Subject: 100 Gb/s network card for our rack servers

Hello,

We build rack servers and need a plug-in network adapter with one QSFP28 port. Our data-centre customers change copper cables and optical modules while the server runs. The card itself is changed with the power off. We expect to take 100,000 a year. It is a middle-priced product: cost counts, but a port that fails in service costs us more.

The card goes into a low-profile PCIe x16 slot, to PCIe CEM. That fixes the board height at 68.9 mm, its thickness at 1.57 mm, and the bracket at 79.2 x 18.42 mm. Apart from the bracket, nothing may stand more than 14.47 mm above the board or 2.67 mm behind it. We have 160 mm of length inside the chassis wall. The card may weigh 150 g and draw 25 W, all from the slot.

The port takes standard modules, 18.35 x 8.5 mm, to SFF-8661, 8662 and 8663. They give off up to 3.5 W. A module should go in with no more than 40 N. Once latched it must hold against a 125 N pull on the cable, and the port must survive a 60 N shove on a fully inserted module.

We have already chosen the network controller. It is 27 mm square and 2.3 mm high, with a 21 mm square lid, and gives off 13 W. It must stay below 105 °C with 35 °C inlet air, and its lid wants a steady load of 30 to 60 N. The server moves air along the card at about 2.5 m/s, from the far end towards the bracket.

For radio emissions, no opening to the outside except the port itself may be more than 3 mm across.

A two-port card may follow, and we would like it to use the same bare board.

Regards,
Server hardware purchasing

## Design

**What the slot, the air and the cable demand**

1. The heat is 13 W from the controller, 3.5 W from the module, about 3 W from the converters and 0.5 W from clock and management. That makes 20 W, inside the 25 W allowed.
2. The mechanical cases are 125 N pulling the module out, 60 N pushing it in, and 30 to 60 N on the controller's lid.

**Port, controller and converters in one line of air**

3. The port sits at the bracket, the controller behind it and the converters at the far end. Putting the controller beside the port fails: a 19.15 mm cage and a 52.15 mm heat sink need 71.3 mm, and the board is 68.9 mm high.
4. The cage ends 52.7 mm behind the board's front edge. The main sink runs from 57.6 to 117.6 mm, which leaves 24.6 mm for the converters on a 142.2 mm board.
5. The board has a second set of cage and connector holes, 21.9 mm from the first, for the two-port card.

**Cooling 13 W under a 14.47 mm ceiling**

6. I use the server's air and no fan. A 10 mm fan on a 2 mm base, 2.8 mm over the board, would reach 14.8 mm before it had any fins.
7. The main sink is 60 x 52.2 x 11 mm with ten fins along the air, and its top is at 13.8 mm. At 2.5 m/s the slowed layer on a 60 mm fin grows to about 3 mm, so two layers already fill the 4.35 mm gaps. More fins would mostly add resistance.
8. With about 0.012 m² of surface and an assumed 25 W/m²K, the sink runs 13 / (25 x 0.012) = 43 °C above the air.
9. It is aluminium 6063. Its 11.5 cm³ weighs 31 g; in copper it would weigh 103 g and take the card to about 182 g.
10. A filled silicone pad, 20 x 20 x 0.5 mm, joins sink and lid. At 3 W/mK it costs about 5 °C.
11. Four sprung push pins hold the sink. Screws driven to a hard stop would let small height errors set the load on the lid. Each spring has 0.6 mm wire, a 5 mm mean diameter and three active coils, which gives 3.0 N/mm. Compressed from 8 to 5 mm, four of them give 36 N, and 0.1 mm of height error changes that by only 1.2 N.

**Getting heat out of a module that comes and goes**

12. A fixed sink on the cage roof would face the module across its 0.3 mm of play. Over a 35.5 x 14 mm area, that air gap alone costs about 80 °C at 3.5 W.
13. So the cage sink floats. Its pad hangs through a window in the roof, and a module lifts it 0.3 mm by way of a 15° ramp. The stop is at 0.5 mm.
14. The ceiling leaves 4.8 mm over the cage roof, so the sink also has wings that reach 8 mm down beside the cage.
15. A stainless spring clip presses on the sink with four tabs. I estimate about 6 N on a module, still to be tested.
16. When the sink is lifted, the front of its ramp clears the roof, and a departing module could wedge it up and forward. A 1.4 mm lip bent up from the roof blocks that.

**Holding a module against 125 N**

17. The cage is 0.25 mm phosphor bronze, springy enough for the latches and easy to weld and plate. Two flaps in its walls close behind the module's shoulders and work as struts, each 4 mm wide and 8.1 mm long. Direct stress is 62.5 N / 1 mm² = 62.5 MPa.
18. The flap tips stand 0.7 mm inward. A centred module pushes each out by about 0.55 mm, which takes under 2 N.
19. A 10 mm wide tab bent down from the roof stops the module. It is bent 5° past square, so that the module meets it at the top of its flat face. With 60 N there, a 0.88 mm lever, its root sees about 500 MPa. On a square tab the module could bear at the lower end, where a 1.5 mm lever would bring about 880 MPa, which is too much.
20. The cage has a separate base, because the wall edges that would fold in to make a floor are where the legs run down to the board. The walls stand on the base's tenons, which sets the 8.8 mm opening.
21. Twelve press-fit legs hold the cage. Soldered legs would need a second soldering step, since the cage goes on over the finished connector.

**Closing the port to radio noise**

22. The bracket opening clears the cage by 0.425 mm all round. Bronze springs 0.05 mm thick fold over the cage's mouth and touch both bracket and module.
23. The bracket is nickel-plated DC01 steel, 0.86 mm thick. Its vents are hexagons 1.8 mm across flats and slots of 1.7 x 1.2 mm, at most about 2.1 mm corner to corner.
24. Two ears reach behind the board and take M3 screws. A 1 mm collar on each brings the thread to 1.86 mm, or 3.7 turns.

**How each piece is made at 100,000 a year**

- Board: ten layers of low-loss laminate with hard gold fingers, routed and bevelled. Inside corners have a 0.6 mm radius for the router.
- Main sink and cage sink: extruded, sawn and milled, the main sink then black anodised. Each keeps one section along its length, with cuts open to the cutter.
- Cage, base and shield springs: progressive dies, laser welding, then nickel plating as one.
- Clip: progressive die, with rounded tab roots.
- Bracket: progressive die with tapping in the die, tumbled and plated.
- Pin springs: coiled from stainless 304 wire.
- Thermal pad and polyester labels: cut from sheet.
- Bought: controller, port connector, push pins, M3 x 4 screws and washers.

**Order of assembly**

1. Solder the controller and port connector to the board.
2. Weld the base and shield springs to the cage, and plate it.
3. Press the cage over the connector into the board.
4. Lay in the cage sink and snap the clip over the cage's four lugs.
5. Stick the pad to the main sink and set it on the controller.
6. Add the springs and press in the four pins.
7. Slide the bracket over the cage's mouth, then fit washers and screws.
8. Apply the labels.

**Check against the brief**

- PCIe and module interfaces: met in the drawn sizes, with a board 68.9 mm high and 1.57 mm thick, a 79.2 x 18.42 mm bracket, and an 18.65 x 8.8 mm cage opening for the 18.35 x 8.5 mm module. The latch is judged separately below.
- Length inside the chassis wall, 160 mm: met, 144.1 mm from the bracket's outer face.
- Height above, 14.47 mm: met for the mechanical pieces, 13.8 mm at the main sink.
- Height behind, 2.67 mm: met for the mechanical pieces, 2.0 mm at the pin barbs. The converters and other small electronic parts aren't in the model yet; they have to be chosen to stay within both heights.
- Mass, 150 g: met, about 110 g.
- Power, 25 W: met, 20 W by the budget above.
- Controller below 105 °C: to be tested. The estimate at the lid is 35 + 43 + 5 = 83 °C.
- Lid load, 30 to 60 N: met by calculation, 36 N.
- Insertion at 40 N or less: to be tested, since contacts, springs and ramp all add friction.
- Holding 125 N: missed as drawn. The module's flank must back the flap tips. Unsupported, the 0.7 mm offset would bring about 1,050 MPa at the flap's root, which bronze cannot carry. Before release the flaps' inward set has to be worked out from the module's width behind its shoulders, so that the tips rest on it; a deeper set adds to the insertion force and to the bending at the flap's root, which must be checked with it: today's 0.55 mm push, 1.8 N on 8.1 mm, already brings about 350 MPa. The model doesn't have this change yet: its flap tips still stand 0.7 mm inward.
- Shove of 60 N: to be tested. Hard bronze strip should carry the 500 MPa at the stop tab's root, as long as the module meets the tab at the top of its flat face.
- Modules changed while the server runs: the port is reached from outside, through the bracket. How many changes it lasts isn't shown. The buyer has to name the number, and the flaps, shield springs and contacts must be tested over it.
- Openings up to 3 mm: met. The largest are the corners between the shield springs, about 2.5 mm across.
- Same board for two ports: met for the mounting holes. The second port's lanes to the controller still have to be laid out. That card needs its own bracket and a narrower cage sink, because this one is 25.2 mm wide on a 21.9 mm pitch.
- Volume of 100,000: the processes suit it. Cost: not costed.

Three weak spots remain. The bracket's vents open less than 1 cm² against about 10 cm² of air channel, so most of the air must leave past the card; the speed at the fins has to be measured in the server. The module is last in the air and its sink touches it dry. I expect that sink near 70 °C with 35 °C inlet air, which puts 3.5 W modules rated at 70 °C over their limit, since a module runs hotter than its sink. Before release I have to ask the buyer: can those modules be kept to cooler inlet air, by an amount still to be measured? And nothing on the card seals against liquid.

design.py (build123d, millimetres) builds the pieces and their assembly, and ends with product, the parts list, where each made piece names the folder of its shop programs. Its other words: bodies: what moves as one, the first standing still; joins: how the copies of a body hold; joints: a tree, each at 0 in the pose drawn; flexible: thin and springy; stops: copies that meet at the end of a range; springs: their two ends; order: each copy with the way it comes from, and how far; show: about six seconds of the product at work; stands: false if it is held, hung or bolted down; mounted: what a wall, door or bench holds; bends: pressed aside as the other moves; part_of: the larger machine; limbs: a latch, tab or flap that bends as part of its piece; yearly: how many are made in a year; spec: the ratings, loads, sizes and flows of such a product; tools: tool points with their payload.

FILE: design.py
"""Single-port 100 Gb/s QSFP28 network adapter, low-profile PCIe x16."""
from math import atan2, cos, degrees, radians, tan

from build123d import *


# Board, PCIe CEM low profile: x from the bracket edge, y from the finger edge, heights from the component side
BOARD_L, BOARD_H, BOARD_T = 142.2, 68.9, 1.57
EDGE_X, EDGE_L, EDGE_CHAMFER = 45, 84.3, 0.5  # card edge, PCIe CEM x16
KEY_X, KEY_W, KEY_H = 57.15, 1.9, 8.4
BEVEL, BEVEL_DEPTH = 20, 1.1
HEEL_Y, HEEL_L, SHOULDER_Y = 4.5, 15, 12.75
BLOCKER_X, BLOCKER_W = 33.35, 8
BAY_DEPTH, BAY_Y = 5, (15.9, 59)
ROUTER_R, HOLE_D = 0.6, 3.2
SCREWS = [(7.8, 9.2), (7.8, 65.1)]
TOOLING = [(37.35, 11), (139.6, 65.9)]
HEADER_D, HEADER_PITCH = 1, 2.54
HEADERS = [(16.8, 64.6, 3), (25.8, 64.6, 2)]  # unfitted: first hole, count
MOUTH_X, PORT_Y, SPARE_Y = -6.5, 48.5, 26.6

# Cage, SFF-8663: x from the mouth, y from the middle of the port
CAGE_W, CAGE_H, CAGE_L, CAGE_T = 18.65, 8.8, 58.9, 0.25
CAGE_R, CROSS_R = 2 * CAGE_T, 3 * CAGE_T  # inside radii of bends along and across the port
SEAM = 0.03  # play at the welded seams
FLOOR_Z, FLOOR_L = 0.6, 44.6
ROOF_Z = FLOOR_Z + CAGE_H + CAGE_T
WALL_Y = (CAGE_W + CAGE_T) / 2
STOP_X, STOP_W, STOP_DROP, STOP_RELIEF = 48, 10, 1.4, 1
STOP_LEAN = 5  # degrees past square: a module meets the tab at the top of its flat face
LIP_W, LIP_H = 6, 1.4  # keeps the lifted sink from following a module out
LATCH_TIP = STOP_X - 29.9
LATCH_ROOT, LATCH_KNEE, LATCH_Z, LATCH_W, LATCH_IN = 10, 10.4, 4.2, 4, 0.7  # straight struts behind the module's shoulders
LUG_X, LUG_W, LUG_ROOT, LUG_KNEE, LUG_TIP, LUG_OUT = (10.7, 56), 1, 8.3, 7.7, 7.3, 0.3  # joggled: a ramp above, a square end for the clip
SLIT = 0.3  # round each lanced tab
LEG_HOLE, LEG_PITCH = 1.05, 9
LEG_W, LEG_NECK, LEG_L, EYE_Z, EYE_L, EYE_W = 1.15, 0.95, 2.2, -1, 1.5, 0.4  # press fit
SIDE_LEGS = {-1: [18.2 + LEG_PITCH * i for i in range(4)] + [55.8], 1: [13.7 + LEG_PITCH * i for i in range(4)] + [50.8]}
REAR_LEGS = (-2.1, 5.2)
TENONS = [(0, BAY_DEPTH - MOUTH_X)] + [(14.9 + LEG_PITCH * i, 17 + LEG_PITCH * i) for i in range(4)]  # of the base, under the walls
LAP_W, LAP_TOP = 2.8, 8.6  # the side walls wrap round the rear wall
ARCH_Y, ARCH_W, ARCH_H = (6.8, 3.6, -3.8, -6.2), 1.4, 0.5  # the rear wall bridges the board's lanes

# Shield springs round the mouth
SHIELD_W, SHIELD_L, SHIELD_BAND = 15.8, 7.9, 1.2
SHIELD_T, SHIELD_R, SHIELD_TAIL, SHIELD_FLARE = 0.05, 0.1, 0.6, 0.2
SHIELD_OUT, SHIELD_IN, SHIELD_INNER_L = 0.65, 0.4, 9.4  # free rise toward bracket and module, length inside the port
SHIELD_SET, SHIELD_PLAY = 0.25, 0.05  # notches in the mouth's edge locate the springs and keep their folds from the module's nose
FINGER_PITCH, FINGER_GAP = 2.7, 0.4
SIDE_SHIELD_W = 8.1
SIDE_SHIELD_Z = FLOOR_Z + SHIELD_PLAY + SIDE_SHIELD_W / 2

# Port connector, SFF-8662
SOCKET_X, SOCKET_L, SOCKET_W, SOCKET_H = STOP_X - 2.9, 12.8, 18.2, 5.35
SLOT_W, SLOT_H, SLOT_DEPTH, SLOT_Z = 16.6, 1.2, 6.5, 3.5
NOSE_L, NOSE_Z, SOLE_H = 7.4, 1.8, 0.5  # the lower lip of an SFF-8661 module passes between nose and sole
PEG_X, PEG_Y, PEG_D, PEG_HOLE = 48.2, 8.4, 1.4, 1.55

# Cage sink: x from its middle, z from the cage's roof
RIDER_X, RIDER_L, RIDER_BASE, RIDER_H = 32.5, 41, 1, 3.1
RIBS, RIB_PITCH, RIB_T = 10, 1.75, 0.85
WING_Y, WING_W, WING_DROP = 10.1, 2.5, 8
WING_WALL = 1.4
SEAT_L, SEAT_Y, SEAT_R = 5, (3.2, 9.8), 1.2
MODULE_H, LIFT, LIFT_STOP = 8.5, 0.3, 0.5  # an SFF-8661 module lifts the sink short of its stop
BOSS_L, BOSS_W, RAMP_L, BOSS_PLAY = 35.5, 14, 2.2, 0.15  # rides on the module
BOSS_H = CAGE_T + CAGE_H - MODULE_H + LIFT

# Sink clip: x as the cage
CLIP_X, CLIP_T, CLIP_R, CLIP_Z = 9.2, 0.2, 0.8, 12.5
CLIP_WINDOW = (42.8, 17.1)
TAB_Y, TAB_W, TAB_KNEE, TAB_REACH, TAB_TOE, TAB_R = 5.8, 2.5, 1.2, 4.5, 0.7, 1.2
TAB_FILLET = 0.7
TAB_PRELOAD = 0.35  # about 6 N on a module
SKIRT_Z, SKIRT_GAPS, CATCH_W, CATCH_H = 6.2, (0.15, 0.5), 1.3, 1.6

# Bracket, PCIe CEM low profile: x from its inner face, y and z as the board
BRACKET_X, BRACKET_Y = -1.02, 68.4
BRACKET_L, BRACKET_W, BRACKET_T, BRACKET_R = 79.2, 18.42, 0.86, 0.5
BRACKET_LOW = -BOARD_T - BRACKET_T
BRACKET_HIGH = BRACKET_LOW + BRACKET_W
TONGUE_W, TONGUE_L = 10.2, 7.9
FLANGE_L, FLANGE_Z = 11.4, (2.8, 20.2)
NOTCH_X, NOTCH_W = -6.1, 4.4
NICK_X, NICK_D = -8.6, 2.4
EAR_W, EAR_RELIEF, COLLAR_H, THREAD = 7.5, 1, 1, 3
BEZEL_W, BEZEL_H = 20, 10.15
VENT_AF, VENT_PITCH, VENT_Y, VENT_Z = 1.8, 2.7, 11.5, (0.2, 12.35)
SQUARES, SQUARE_W, SQUARE_H = 7, 1.7, 1.2

# Controller and its sink
CHIP_X, CHIP_Y = 87.6, 40.7
CHIP_W, SUBSTRATE_H, LID_W, CHIP_H = 27, 1.5, 21, 2.3
PAD_W, PAD_T = 20, 0.5
SINK_Z = CHIP_H + PAD_T
SINK_L, SINK_H, SINK_BASE = 60, 11, 2
FINS, FIN_PITCH, FIN_TIP, FIN_ROOT = 10, 5.65, 0.9, 1.3
SINK_W = (FINS - 1) * FIN_PITCH + FIN_ROOT
CORNER_L, CORNER_FINS = 8, 2
PIN_SPAN = (52.6, 44.8)
HEAD_D, HEAD_H = 6, 1.6
PIN_D, NECK_D, NECK_L, BARB_D, BARB_L, BARB_FLATS = 3, 4.2, 1.5, 4, 2, 2.2
PRONG_L, PRONG_GAP = 9, 1.5
SPRING_D, SPRING_WIRE, SPRING_L, SPRING_FREE, SPRING_COILS = 5.6, 0.6, 5, 8, 3
HEAD_Z = SINK_Z + SINK_BASE + SPRING_L

# Labels
LABEL_T, LABEL_R = 0.1, 0.8
LABEL, LABEL_AT = (25, 15), (23.2, 26)
TAG, TAG_Y = (6.2, 9.5), -0.2

SCREW_L = 4  # stays within the 2.67 that PCIe CEM allows behind the board
WASHER_D, WASHER_T = 7, 0.5
TOP = BOARD_T + BARB_L  # the component side over the floor

ON_FLOOR = (Align.CENTER, Align.CENTER, Align.MIN)
PINS = [(CHIP_X + i * PIN_SPAN[0] / 2, CHIP_Y + j * PIN_SPAN[1] / 2) for j in (-1, 1) for i in (-1, 1)]
LEGS = [(x, side * WALL_Y) for side, row in SIDE_LEGS.items() for x in row] + [(CAGE_L - CAGE_T / 2, y) for y in REAR_LEGS]


def span(u0, u1, v0, v1, mode=Mode.ADD):
    """A rectangle between two pairs of edges."""
    return Polygon((u0, v0), (u1, v0), (u1, v1), (u0, v1), align=None, mode=mode)


def bent_line(points, radius):
    """Straights through the points, joined by arcs."""
    points = [Vector(p) for p in points]
    with BuildLine() as line:
        start = points[0]
        for before, corner, after in zip(points, points[1:], points[2:]):
            into, out = (corner - before).normalized(), (after - corner).normalized()
            setback = radius * tan(radians(into.get_angle(out)) / 2)
            Line(start, corner - into * setback)
            start = corner + out * setback
            TangentArc(corner - into * setback, start, tangent=into)
        Line(start, points[-1])
    return line.wire()


def folded(plane, points, width, t, r):
    """A strip of thickness t, bent at inside radius r along a middle line, half its width to each side of the plane."""
    with BuildPart() as strip:
        with BuildSketch(plane):
            trace(bent_line(points, r + t / 2).edges(), line_width=t)
        extrude(amount=width / 2, both=True)
    return strip.part


def board_outline():
    end, gap_x, c = EDGE_X + EDGE_L, BLOCKER_X + BLOCKER_W, EDGE_CHAMFER
    key0, key1 = KEY_X - KEY_W / 2, KEY_X + KEY_W / 2
    inside = [(HEEL_L, SHOULDER_Y), (BLOCKER_X, SHOULDER_Y), (end, SHOULDER_Y), (BAY_DEPTH, BAY_Y[1]), (BAY_DEPTH, BAY_Y[0])]
    with BuildSketch() as outline:
        Polygon((0, HEEL_Y), (HEEL_L, HEEL_Y), *inside[:2], (BLOCKER_X, HEEL_Y), (EDGE_X, HEEL_Y), (EDGE_X, c), (EDGE_X + c, 0),
                (key0 - c, 0), (key0, c), (key1, c), (key1 + c, 0), (end - c, 0), (end, c), inside[2], (BOARD_L, SHOULDER_Y),
                (BOARD_L, BOARD_H), (0, BOARD_H), (0, BAY_Y[1]), *inside[3:], (0, BAY_Y[0]), align=None)
        fillet([v for v in outline.vertices() if (round(v.X, 2), round(v.Y, 2)) in inside], ROUTER_R)
        for x, width, height in ((KEY_X, KEY_W, KEY_H), ((gap_x + EDGE_X) / 2, EDGE_X - gap_x, SHOULDER_Y)):
            with Locations((x, 0)):
                SlotOverall(2 * height, width, rotation=90, mode=Mode.SUBTRACT)
    return outline.sketch


def make_board():
    with BuildPart() as board:
        extrude(board_outline(), BOARD_T, dir=(0, 0, 1))
        with BuildSketch(Plane.YZ):  # lead-in of the card edge
            rise = BEVEL_DEPTH * tan(radians(BEVEL))
            Polygon((0, 0), (BEVEL_DEPTH, 0), (0, rise), align=None)
            Polygon((0, BOARD_T), (0, BOARD_T - rise), (BEVEL_DEPTH, BOARD_T), align=None)
        extrude(amount=BOARD_L, mode=Mode.SUBTRACT)
        with Locations(*SCREWS, *TOOLING, *PINS):
            Hole(HOLE_D / 2)
        with Locations(*[(x + HEADER_PITCH * i, y) for x, y, count in HEADERS for i in range(count)]):
            Hole(HEADER_D / 2)
        with Locations((MOUTH_X, PORT_Y), (MOUTH_X, SPARE_Y)):
            with Locations(*LEGS):
                Hole(LEG_HOLE / 2)
            with Locations((PEG_X, -PEG_Y), (PEG_X, PEG_Y)):
                Hole(PEG_HOLE / 2)
    return board.part


def leg():
    """Eye-of-the-needle press-fit leg, hanging from the origin; the eye's flanks grip the hole, the solid neck takes the shear."""
    with BuildSketch() as outline:
        Polygon((0, 0), (0, -LEG_L), (LEG_W / 4, -LEG_L), (LEG_W / 2, EYE_Z - EYE_L / 5), (LEG_W / 2, EYE_Z + EYE_L / 5),
                (LEG_NECK / 2, EYE_Z + EYE_L / 2), (LEG_NECK / 2, 0), align=None)
        mirror(about=Plane.YZ)
        with Locations((0, EYE_Z)):
            SlotOverall(EYE_L, EYE_W, rotation=90, mode=Mode.SUBTRACT)
    return outline.sketch


def shield_notch(width=SHIELD_W):
    with BuildSketch() as notch:
        Rectangle(2 * SHIELD_SET, width + 2 * SHIELD_PLAY)
    return notch.sketch


def make_cage():
    t, r, roof = CAGE_T, CAGE_R, ROOF_Z - CAGE_T / 2
    length, rear, lap = CAGE_L - t - CROSS_R, CAGE_L - t / 2, CAGE_L + SEAM + t / 2
    lip, root = RIDER_X - RIDER_L / 2 - BOSS_PLAY, CROSS_R + 2 * t
    fold = STOP_X + t / 2 + (CROSS_R + t / 2) * (1 - tan(radians(45 + STOP_LEAN / 2)))  # keeps the tab's front at STOP_X
    with BuildPart() as cage:
        add(folded(Plane.YZ.offset(length / 2), [(-WALL_Y, 0), (-WALL_Y, roof), (WALL_Y, roof), (WALL_Y, 0)], length, t, r))
        add(folded(Plane.XZ, [(length - 1, roof), (rear, roof), (rear, 0)], CAGE_W - 2 * CROSS_R, t, CROSS_R))
        with Locations(*[(rear, y) for y in ARCH_Y]):
            Box(2 * t, ARCH_W, ARCH_H, align=ON_FLOOR, mode=Mode.SUBTRACT)
        with BuildSketch(Plane.XY.offset(roof)):  # window for the sink's boss, between its lip and the module stop
            with Locations((RIDER_X + (BOSS_L - RIDER_L) / 2, 0)):
                RectangleRounded(BOSS_L + 2 * BOSS_PLAY, BOSS_W + 2 * BOSS_PLAY, t)
            span(lip - root, lip + 1, -LIP_W / 2 - SLIT, LIP_W / 2 + SLIT)
            span(STOP_X - 1, STOP_X + root, -STOP_W / 2 - STOP_RELIEF, STOP_W / 2 + STOP_RELIEF)
            with Locations((STOP_X + root, 0)), GridLocations(0, STOP_W + STOP_RELIEF, 1, 2):
                Circle(STOP_RELIEF / 2)
            add(shield_notch())
        extrude(amount=t, both=True, mode=Mode.SUBTRACT)
        add(folded(Plane.XZ, [(lip - root, roof), (lip - t / 2, roof), (lip - t / 2, ROOF_Z + LIP_H)], LIP_W, t, CROSS_R))
        add(folded(Plane.XZ, [(STOP_X + root, roof), (fold, roof), (fold + (STOP_DROP + t / 2) * tan(radians(STOP_LEAN)), ROOF_Z - t - STOP_DROP)],
                   STOP_W, t, CROSS_R))
        with BuildSketch(Plane.XZ):  # wall openings for latches, lugs, side springs and the base's tenons
            span(LATCH_ROOT, LATCH_TIP + SLIT, LATCH_Z - LATCH_W / 2 - SLIT, LATCH_Z + LATCH_W / 2 + SLIT)
            with Locations((LATCH_ROOT, LATCH_Z)), GridLocations(0, LATCH_W + SLIT, 1, 2):
                Circle(SLIT / 2)
            for x in LUG_X:
                span(x - LUG_W / 2 - SLIT, x + LUG_W / 2 + SLIT, LUG_TIP - SLIT, LUG_ROOT + SLIT)
            with Locations((0, SIDE_SHIELD_Z)):
                add(shield_notch(SIDE_SHIELD_W))
            for x0, x1 in TENONS:
                span(x0 - SEAM, x1 + SEAM, 0, FLOOR_Z)
        extrude(amount=CAGE_W, both=True, mode=Mode.SUBTRACT)
        for side, row in SIDE_LEGS.items():
            y, out = side * WALL_Y, side * (WALL_Y + LUG_OUT)
            add(folded(Plane.XY.offset((ARCH_H + LAP_TOP) / 2), [(length - 1, y), (lap, y), (lap, y - side * LAP_W)], LAP_TOP - ARCH_H, t, CROSS_R))
            add(folded(Plane.XY.offset(LATCH_Z), [(LATCH_ROOT, y), (LATCH_KNEE, y), (LATCH_TIP, y - side * LATCH_IN)], LATCH_W, t, 2 * r))
            for x in LUG_X:
                add(folded(Plane.YZ.offset(x), [(y, LUG_ROOT + SLIT), (y, LUG_ROOT), (out, LUG_KNEE), (out, LUG_TIP)], LUG_W, t, r))
            with BuildSketch(Plane.XZ.offset(-y)):
                with Locations(*[(x, 0) for x in row]):
                    add(leg())
            extrude(amount=t / 2, both=True)
        with BuildSketch(Plane.YZ.offset(rear)):
            with Locations(*[(y, 0) for y in REAR_LEGS]):
                add(leg())
        extrude(amount=t / 2, both=True)
    return cage.part


def make_cage_base():
    """The walls stand on its tenons, which sets the port's height."""
    with BuildPart() as base:
        with BuildSketch(Plane.XY.offset(FLOOR_Z - CAGE_T)):
            span(0, FLOOR_L, -CAGE_W / 2 + SEAM, CAGE_W / 2 - SEAM)
            for x0, x1 in TENONS:
                span(x0, x1, -CAGE_W / 2 - CAGE_T, CAGE_W / 2 + CAGE_T)
            add(shield_notch(), mode=Mode.SUBTRACT)
        extrude(amount=CAGE_T)
    return base.part


def make_shield_spring(width=SHIELD_W):
    """Folded over the mouth's edge and welded there, with both tails free to slide; z = 0 is the outside of the wall."""
    t, nose = SHIELD_T, SHIELD_SET - SHIELD_R - SHIELD_T / 2

    def leaf(z, crest, rise, end, flare=0):
        return [(nose, z), (SHIELD_BAND, z), (crest, z + rise), (end - SHIELD_TAIL, z), (end, z + flare)]

    outer = leaf(t / 2, BRACKET_X - BRACKET_T / 2 - MOUTH_X, SHIELD_OUT, SHIELD_L, SHIELD_FLARE)
    inner = leaf(-CAGE_T - t / 2, (SHIELD_BAND + SHIELD_INNER_L - SHIELD_TAIL) / 2, -SHIELD_IN, SHIELD_INNER_L)
    with BuildPart() as spring:
        add(folded(Plane.XZ, inner[::-1] + outer, width, t, SHIELD_R))
        with BuildSketch():
            with Locations((SHIELD_L / 2, 0)), GridLocations(0, FINGER_PITCH, 1, round(width / FINGER_PITCH) - 1):
                SlotOverall(SHIELD_L - 2 * (SHIELD_BAND + FINGER_GAP), FINGER_GAP)
        extrude(amount=1, both=True, mode=Mode.SUBTRACT)
    return spring.part


def make_side_spring():
    return make_shield_spring(SIDE_SHIELD_W)


def make_port_connector():
    with BuildPart() as connector:
        with Locations((SOCKET_X + SOCKET_L / 2, 0)):
            Box(SOCKET_L, SOCKET_W, SOCKET_H, align=ON_FLOOR)
        with Locations((SOCKET_X, 0, SLOT_Z)):
            Box(2 * SLOT_DEPTH, SLOT_W, SLOT_H, mode=Mode.SUBTRACT)
        with Locations((SOCKET_X, 0, SOLE_H)):
            Box(2 * NOSE_L, SOCKET_W, NOSE_Z - SOLE_H, align=ON_FLOOR, mode=Mode.SUBTRACT)
        with Locations((PEG_X, -PEG_Y), (PEG_X, PEG_Y)):
            Cylinder(PEG_D / 2, 1, rotation=(180, 0, 0), align=ON_FLOOR)
    return connector.part


def cage_sink_section():
    with BuildSketch() as section:
        span(0, WING_Y, 0, RIDER_BASE)
        span(0, BOSS_W / 2, -BOSS_H, 0)
        span(WING_Y, WING_Y + WING_W, 0, RIDER_H)
        span(WING_Y + WING_W - WING_WALL, WING_Y + WING_W, -WING_DROP, 0)
        with Locations(*[(RIB_PITCH * (i + 0.5), RIDER_H / 2) for i in range(RIBS // 2)]):
            Rectangle(RIB_T, RIDER_H)
        levels = section.vertices().group_by(Axis.Y)
        fillet(levels[0] + levels[-1], 0.3)
        mirror(about=Plane.YZ)
    return section.sketch


def make_cage_sink():
    front = -RIDER_L / 2
    with BuildPart() as sink:
        with BuildSketch(Plane.YZ):
            add(cage_sink_section())
        extrude(amount=RIDER_L / 2, both=True)
        with BuildSketch(Plane.XZ):  # the boss's lead-in ramp and its end
            Polygon((front, -CAGE_T), (front, -BOSS_H), (front + RAMP_L, -BOSS_H), align=None)
            span(front + BOSS_L, -front, -BOSS_H, 0)
        extrude(amount=BOSS_W / 2, both=True, mode=Mode.SUBTRACT)
        with BuildSketch(Plane.XY.offset(RIDER_BASE)):  # seats for the clip's tabs
            with GridLocations(RIDER_L, sum(SEAT_Y), 2, 2):
                RectangleRounded(2 * SEAT_L, SEAT_Y[1] - SEAT_Y[0], SEAT_R)
        extrude(amount=RIDER_H, mode=Mode.SUBTRACT)
    return sink.part


def make_sink_clip():
    t, top, y = CLIP_T, CLIP_Z - CLIP_T / 2, CAGE_W / 2 + CAGE_T + CLIP_T / 2
    seat = ROOF_Z + RIDER_BASE
    foot = seat + t / 2 - TAB_PRELOAD - 0.15  # the foot's radius takes the 0.15
    with BuildPart() as clip:
        add(folded(Plane.YZ.offset((CLIP_X + CAGE_L) / 2), [(-y, SKIRT_Z), (-y, top), (y, top), (y, SKIRT_Z)], CAGE_L - CLIP_X, t, CLIP_R))
        with BuildSketch(Plane.XZ):  # the skirts clear the sink, and catch under the cage's lugs
            span(RIDER_X - RIDER_L / 2 - SKIRT_GAPS[0], RIDER_X + RIDER_L / 2 + SKIRT_GAPS[1], SKIRT_Z, seat + LIFT_STOP)
            for x in LUG_X:
                span(x - CATCH_W / 2, x + CATCH_W / 2, LUG_TIP, LUG_TIP + CATCH_H)
        extrude(amount=CAGE_W, both=True, mode=Mode.SUBTRACT)
        with BuildSketch(Plane.XY.offset(top)) as window:  # filleted at the tabs' roots
            with Locations((RIDER_X, 0)):
                Rectangle(*CLIP_WINDOW)
                with GridLocations(CLIP_WINDOW[0], 2 * TAB_Y, 2, 2):
                    Rectangle(2 * TAB_FILLET + t / 2, TAB_W, mode=Mode.SUBTRACT)
            ends = window.vertices().group_by(Axis.X)
            fillet(ends[0] + ends[-1], TAB_FILLET)
        extrude(amount=t, both=True, mode=Mode.SUBTRACT)
        for way in (-1, 1):
            root = RIDER_X - way * CLIP_WINDOW[0] / 2
            tab = [(0, top), (TAB_KNEE, top), (TAB_REACH, foot), (TAB_REACH + TAB_TOE, foot + 0.25)]
            with Locations((0, -TAB_Y), (0, TAB_Y)):
                add(folded(Plane.XZ, [(root + way * x, z) for x, z in tab], TAB_W, t, TAB_R))
    return clip.part

def vent_field():
    """Honeycomb on one side of the port, y from the port's middle; the cells are cut off at the chassis window."""
    with BuildSketch() as field:
        for row in range(3):
            with Locations(*[(VENT_Y + row * VENT_PITCH * cos(radians(30)), VENT_Z[0] + VENT_PITCH * (i + row % 2 / 2)) for i in range(5)]):
                RegularPolygon(VENT_AF / 2, 6, major_radius=False)
        span(BEZEL_W / 2 + 0.9, BEZEL_W, *VENT_Z, mode=Mode.INTERSECT)
    return field.sketch

def make_bracket():
    t, r, low, high = BRACKET_T, BRACKET_R, BRACKET_LOW, BRACKET_HIGH
    tip, knee, taper = BRACKET_Y - BRACKET_L, BRACKET_Y - t - r, (BRACKET_W - TONGUE_W) / 2
    neck, ear_root = tip + TONGUE_L, low + t + r + 0.3
    with BuildPart() as bracket:
        with BuildSketch(Plane.YZ) as face:
            Polygon((tip, low + taper), (neck, low + taper), (neck + taper, low), (knee, low), (knee, high),
                    (neck + taper, high), (neck, high - taper), (tip, high - taper), align=None)
            fillet(face.vertices().group_by(Axis.X)[0], 1.2)
            for _, y in SCREWS:
                span(y - EAR_W / 2 - EAR_RELIEF, y + EAR_W / 2 + EAR_RELIEF, low, ear_root, mode=Mode.SUBTRACT)
            with Locations((PORT_Y, FLOOR_Z + CAGE_H / 2)):  # bezel opening, SFF-8663
                RectangleRounded(BEZEL_W, BEZEL_H, 0.3, mode=Mode.SUBTRACT)
            with Locations((PORT_Y, 0)):
                add([vent_field(), vent_field().mirror(Plane.YZ)], mode=Mode.SUBTRACT)
            with Locations((PORT_Y, VENT_Z[1] - SQUARE_H / 2)), GridLocations(VENT_PITCH, 0, SQUARES, 1):
                Rectangle(SQUARE_W, SQUARE_H, mode=Mode.SUBTRACT)
        extrude(amount=-t)
        add(folded(Plane.XY.offset((FLANGE_Z[0] + high) / 2), [(-t / 2, knee - 1), (-t / 2, BRACKET_Y - t / 2), (-2 * t - r, BRACKET_Y - t / 2)], high - FLANGE_Z[0], t, r))
        with BuildSketch(Plane.XZ.offset(-BRACKET_Y)) as flange:
            span(-FLANGE_L, -t - r, *FLANGE_Z)
            with Locations((NOTCH_X, FLANGE_Z[1])):  # for the chassis screw
                SlotOverall(2 * (FLANGE_Z[1] - high) + NOTCH_W, NOTCH_W, rotation=90, mode=Mode.SUBTRACT)
            fillet(flange.vertices().group_by(Axis.Y)[-1] + flange.vertices().group_by(Axis.Y)[0].sort_by(Axis.X)[:1], 1)
            with Locations((NICK_X, FLANGE_Z[0])):
                Circle(NICK_D / 2, mode=Mode.SUBTRACT)
        extrude(amount=t)
        for x, y in SCREWS:  # ears with tapped collars behind the board
            x, y0, y1 = x - BRACKET_X, y - EAR_W / 2, min(y + EAR_W / 2, knee)
            add(folded(Plane.XZ.offset(-(y0 + y1) / 2), [(-t / 2, ear_root), (-t / 2, low + t / 2), (x, low + t / 2)], y1 - y0, t, r))
            with Locations((x, y, low)):
                Cylinder(EAR_W / 2, t, align=ON_FLOOR)
                Cylinder((THREAD + t) / 2, COLLAR_H, rotation=(180, 0, 0), align=ON_FLOOR)
                Cylinder(THREAD / 2, 4 * t, mode=Mode.SUBTRACT)
    return bracket.part


def main_sink_section():
    with BuildSketch() as section:
        span(-SINK_W / 2, SINK_W / 2, 0, SINK_BASE)
        with GridLocations(FIN_PITCH, 0, FINS, 1):
            Polygon((-FIN_ROOT / 2, SINK_BASE), (FIN_ROOT / 2, SINK_BASE), (FIN_TIP / 2, SINK_H), (-FIN_TIP / 2, SINK_H), align=None)
        _, roots, tips = section.vertices().group_by(Axis.Y)
        fillet(tips + roots.sort_by(Axis.X)[1:-1], 0.4)
    return section.sketch


def make_main_sink():
    with BuildPart() as sink:
        with BuildSketch(Plane.YZ):
            add(main_sink_section())
        extrude(amount=SINK_L / 2, both=True)
        with BuildSketch(Plane.XY.offset(SINK_BASE)):  # the outer fins make room for the pins
            with GridLocations(SINK_L - CORNER_L, (FINS - CORNER_FINS) * FIN_PITCH, 2, 2):
                Rectangle(CORNER_L, CORNER_FINS * FIN_PITCH)
        extrude(amount=SINK_H, mode=Mode.SUBTRACT)
        with GridLocations(*PIN_SPAN, 2, 2):
            Hole(HOLE_D / 2)
    return sink.part


def make_controller():
    with BuildPart() as chip:
        Box(CHIP_W, CHIP_W, SUBSTRATE_H, align=ON_FLOOR)
        Box(LID_W, LID_W, CHIP_H, align=ON_FLOOR)
    return chip.part


def make_push_pin():
    """z = 0 is the underside of the head; the neck centres the spring, the slit lets the barbs close."""
    barb = -HEAD_Z - BOARD_T
    with BuildPart() as pin:
        with BuildSketch(Plane.XZ) as half:
            Polygon((0, HEAD_H), (0, barb - BARB_L), (0.4 * PIN_D, barb - BARB_L), (BARB_D / 2, barb - 0.3), (BARB_D / 2, barb),
                    (PIN_D / 2, barb), (PIN_D / 2, -NECK_L), (NECK_D / 2, -NECK_L), (NECK_D / 2, 0), (HEAD_D / 2, 0), (HEAD_D / 2, HEAD_H), align=None)
            fillet(half.vertices().group_by(Axis.Y)[-1].sort_by(Axis.X)[-1], 0.5)
        revolve()
        with Locations((0, 0, barb - BARB_L)):
            Box(PRONG_GAP, BARB_D, PRONG_L, align=ON_FLOOR, mode=Mode.SUBTRACT)
            with GridLocations(0, BARB_FLATS + BARB_D, 1, 2):
                Box(BARB_D, BARB_D, BARB_L, align=ON_FLOOR, mode=Mode.SUBTRACT)
    return pin.part


def make_pin_spring():
    with BuildPart() as spring:
        Cylinder(SPRING_D / 2, SPRING_L, align=ON_FLOOR)
        Hole(SPRING_D / 2 - SPRING_WIRE)
    return spring.part


def sticker(length, width, thickness):
    with BuildPart() as sheet:
        with BuildSketch():
            RectangleRounded(length, width, LABEL_R)
        extrude(amount=thickness)
    return sheet.part


def make_thermal_pad():
    return sticker(PAD_W, PAD_W, PAD_T)


def make_board_label():
    return sticker(*LABEL, LABEL_T)


def make_bracket_label():
    return sticker(*TAG, LABEL_T)


def make_screw():
    """ISO 7045 M3 pan head with a cross recess."""
    with BuildPart() as screw:
        Cylinder(2.8, 2.4, align=ON_FLOOR)
        fillet(screw.edges().sort_by(Axis.Z)[-1], 1.3)
        Cylinder(THREAD / 2, SCREW_L, rotation=(180, 0, 0), align=ON_FLOOR)
        with BuildSketch(Plane.XY.offset(2.4)):
            Rectangle(3, 0.7)
            Rectangle(0.7, 3)
        extrude(amount=-1.4, mode=Mode.SUBTRACT)
    return screw.part


def make_washer():
    """ISO 7089 M3."""
    with BuildPart() as washer:
        Cylinder(WASHER_D / 2, WASHER_T, align=ON_FLOOR)
        Hole(HOLE_D / 2)
    return washer.part


if __name__ == "__main__":
    port = Pos(MOUTH_X, PORT_Y, TOP)
    shield, side_shield = make_shield_spring(), make_side_spring()
    pin, spring, screw, washer = make_push_pin(), make_pin_spring(), make_screw(), make_washer()
    assembly = Compound(children=[
        Pos(0, 0, TOP - BOARD_T) * make_board(),  # Board-1
        Pos(CHIP_X, CHIP_Y, TOP) * make_controller(),  # Controller-1
        Pos(CHIP_X, CHIP_Y, TOP + CHIP_H) * make_thermal_pad(),  # Thermal pad-1
        Pos(CHIP_X, CHIP_Y, TOP + SINK_Z) * make_main_sink(),  # Main heat sink-1
        *[Pos(x, y, TOP + SINK_Z + SINK_BASE) * spring for x, y in PINS],  # Pin spring
        *[Pos(x, y, TOP + HEAD_Z) * pin for x, y in PINS],  # Push pin
        port * make_port_connector(),  # Port connector-1
        port * make_cage(),  # Cage-1
        port * make_cage_base(),  # Cage base-1
        port * Pos(0, 0, ROOF_Z) * shield,  # Shield spring-1
        port * Pos(0, 0, FLOOR_Z - CAGE_T) * Rot(180, 0, 0) * shield,  # Shield spring-2
        *[port * Pos(0, s * (WALL_Y + CAGE_T / 2), SIDE_SHIELD_Z) * Rot(-90 * s, 0, 0) * side_shield for s in (-1, 1)],  # Side spring
        port * Pos(RIDER_X, 0, ROOF_Z) * make_cage_sink(),  # Cage heat sink-1
        port * make_sink_clip(),  # Sink clip-1
        Pos(BRACKET_X, 0, TOP) * make_bracket(),  # Bracket-1
        *[Pos(x, y, TOP) * washer for x, y in SCREWS],  # Washer
        *[Pos(x, y, TOP + WASHER_T) * screw for x, y in SCREWS],  # Screw
        Pos(*LABEL_AT, TOP) * make_board_label(),  # Board label-1
        Plane.YZ.location * Pos(TAG_Y, TOP + BRACKET_LOW + BRACKET_W / 2, BRACKET_X) * make_bracket_label(),  # Bracket label-1
    ])

LATCHES = {"near latch": -1, "far latch": 1}
LATCH_SWING = round(degrees(atan2(LATCH_IN, LATCH_TIP - LATCH_ROOT)), 1)
FOUR = range(1, 5)

product = {
    "name": "Single-port QSFP28 PCIe network adapter",
    "yearly": 100000,
    "pieces": {
        "Board": {"folder": "board", "material": "FR4", "finish": "green"},  # a low-loss grade
        "Controller": {"bought": "network controller chip BGA 27 x 27 13 W", "finish": "nickel", "grams": 6},
        "Thermal pad": {"folder": "thermal_pad", "material": "silicone", "finish": "grey rubber"},  # ceramic-filled
        "Main heat sink": {"folder": "main_sink", "material": "aluminium 6063-T6", "finish": "black anodised"},
        "Pin spring": {"folder": "pin_spring", "material": "stainless steel 304", "finish": "stainless steel"},
        "Push pin": {"bought": "heat sink push pin 3 x 14", "material": "PA6", "finish": "black plastic", "grams": 0.2, "flexible": True},
        "Port connector": {"bought": "QSFP28 host connector, 38 contacts, SFF-8662", "finish": "black plastic", "grams": 2},
        "Cage": {"folder": "cage", "material": "phosphor bronze", "finish": "nickel"},
        "Cage base": {"folder": "cage_base", "material": "phosphor bronze", "finish": "nickel"},
        "Shield spring": {"folder": "shield_spring", "material": "phosphor bronze", "finish": "nickel", "flexible": True},
        "Side spring": {"folder": "side_spring", "material": "phosphor bronze", "finish": "nickel", "flexible": True},
        "Cage heat sink": {"folder": "cage_sink", "material": "aluminium 6063-T6", "finish": "aluminium"},
        "Sink clip": {"folder": "sink_clip", "material": "stainless spring steel 301", "finish": "stainless steel", "flexible": True},
        "Bracket": {"folder": "bracket", "material": "steel DC01", "finish": "nickel"},
        "Screw": {"bought": f"ISO7045 M{THREAD}x{SCREW_L}", "finish": "nickel"},  # with a locking patch
        "Washer": {"bought": f"ISO7089 M{THREAD}", "finish": "nickel"},
        "Board label": {"folder": "board_label", "material": "PET", "finish": "white plastic"},
        "Bracket label": {"folder": "bracket_label", "material": "PET", "finish": "white plastic"},
    },
    "bodies": {"card": ["Board-1"], "cage sink": ["Cage heat sink-1"]},
    "joins": [
        ["Controller-1", "Board-1", "solder"], ["Port connector-1", "Board-1", "solder"],
        ["Cage base-1", "Cage-1", "weld"],  # by laser, as are the shield springs and the cage's rear laps
        ["Shield spring-1", "Cage-1", "weld"], ["Shield spring-2", "Cage base-1", "weld"],
        ["Side spring-1", "Cage-1", "weld"], ["Side spring-2", "Cage-1", "weld"],
        ["Cage-1", "Board-1", "press"], ["Sink clip-1", "Cage-1", "snap"],
        ["Thermal pad-1", "Main heat sink-1", "glue"],  # by its own tack
        *[[f"Push pin-{i}", "Board-1", "snap"] for i in FOUR],
        ["Board label-1", "Board-1", "glue"], ["Bracket label-1", "Bracket-1", "glue"],  # self-adhesive
    ],
    "joints": [{"name": "lift", "type": "slide", "on": "card", "moves": "cage sink", "at": [MOUTH_X + RIDER_X, PORT_Y, TOP + ROOF_Z],
                "axis": [0, 0, 1], "range": [0, LIFT_STOP]}],
    "stops": [{"joint": "lift", "at": 0, "between": ["Cage heat sink-1", "Cage-1"]},
              {"joint": "lift", "at": LIFT_STOP, "between": ["Cage heat sink-1", "Sink clip-1"]}],
    "bends": [["Sink clip-1", "Cage heat sink-1"]],
    "limbs": [{"name": name, "of": "Cage-1", "at": [MOUTH_X + LATCH_ROOT, PORT_Y + s * WALL_Y, TOP + LATCH_Z], "axis": [0, 0, s], "range": [0, LATCH_SWING],
               "box": [[LATCH_ROOT, s * WALL_Y - 1.2, LATCH_Z - LATCH_W / 2 - 0.1], [LATCH_TIP + 0.2, s * WALL_Y + 1.2, LATCH_Z + LATCH_W / 2 + 0.1]]}
              for name, s in LATCHES.items()],
    "springs": [{"copy": f"Pin spring-{i}", "from": ["card", [x, y, TOP + SINK_Z + SINK_BASE]], "to": ["card", [x, y, TOP + HEAD_Z]]}
                for i, (x, y) in zip(FOUR, PINS)],
    "order": [
        {"put": ["Board-1"]},
        {"put": ["Controller-1", "Port connector-1"], "from": [0, 0, 1], "travel": 10},
        {"group": "cage", "steps": [
            {"put": ["Cage-1"]},
            {"put": ["Cage base-1"], "from": [0, 0, -1], "travel": 10},
            {"put": ["Shield spring-1", "Shield spring-2", "Side spring-1", "Side spring-2"], "from": [-1, 0, 0], "travel": 12}]},
        {"put": ["@cage"], "from": [0, 0, 1], "travel": 15},
        {"put": ["Cage heat sink-1"], "from": [0, 0, 1], "travel": 15},
        {"put": ["Sink clip-1"], "from": [0, 0, 1], "travel": 15},
        {"group": "cooler", "steps": [{"put": ["Main heat sink-1"]}, {"put": ["Thermal pad-1"], "from": [0, 0, -1], "travel": 10}]},
        {"put": ["@cooler"], "from": [0, 0, 1], "travel": 20},
        {"put": [f"Pin spring-{i}" for i in FOUR], "from": [0, 0, 1], "travel": 15},
        {"put": [f"Push pin-{i}" for i in FOUR], "from": [0, 0, 1], "travel": 25},
        {"put": ["Bracket-1"], "from": [-1, 0, 0], "travel": 25},
        {"put": ["Washer-1", "Washer-2"], "from": [0, 0, 1], "travel": 20},
        {"put": ["Screw-1", "Screw-2"], "from": [0, 0, 1], "travel": 20},
        {"put": ["Board label-1"], "from": [0, 0, 1], "travel": 20},
        {"put": ["Bracket label-1"], "from": [1, 0, 0], "travel": 10},
    ],
    "show": [
        {"move": dict.fromkeys(LATCHES, LATCH_SWING) | {"lift": LIFT}, "seconds": 1.5},
        {"move": dict.fromkeys(LATCHES, 0), "seconds": 0.5},
        {"light": True, "seconds": 2},
        {"light": False, "move": dict.fromkeys(LATCHES, LATCH_SWING), "seconds": 0.5},
        {"move": dict.fromkeys(LATCHES, 0) | {"lift": 0}, "seconds": 1.5},
    ],
    "stands": False, "mounted": ["Bracket-1"], "part_of": "server",  # the slot holds the card edge too
    "spec": {
        "mates": [["Board-1", "PCIe card"], ["Bracket-1", "PCIe bracket"], ["Cage-1", "QSFP cage"]],
        "swap": {"pull": [0, 1, 0], "grip": "Bracket-1", "tools": True},  # with the server off
        "air": {"in": [1, 0, 0], "watts": 20, "rise": 15, "m_s": 2.5},
        "loads": [  # 125 N on a latched module, shared by the latches; 60 N on the stop
            *[{"on": "Cage-1", "newtons": 125 / 2, "way": [-1, 0, 0], "at": [MOUTH_X + LATCH_TIP, PORT_Y + s * (WALL_Y - LATCH_IN), TOP + LATCH_Z]} for s in LATCHES.values()],
            {"on": "Cage-1", "newtons": 60, "way": [1, 0, 0], "at": [MOUTH_X + STOP_X, PORT_Y, TOP + ROOF_Z - CAGE_T - CROSS_R]}],
        "volts": 12, "watts": 20,  # controller 13, module 3.5, converters and coils 3, clock and management 0.5
        "grams": 110,  # 14 g of it the board's copper
    },
}
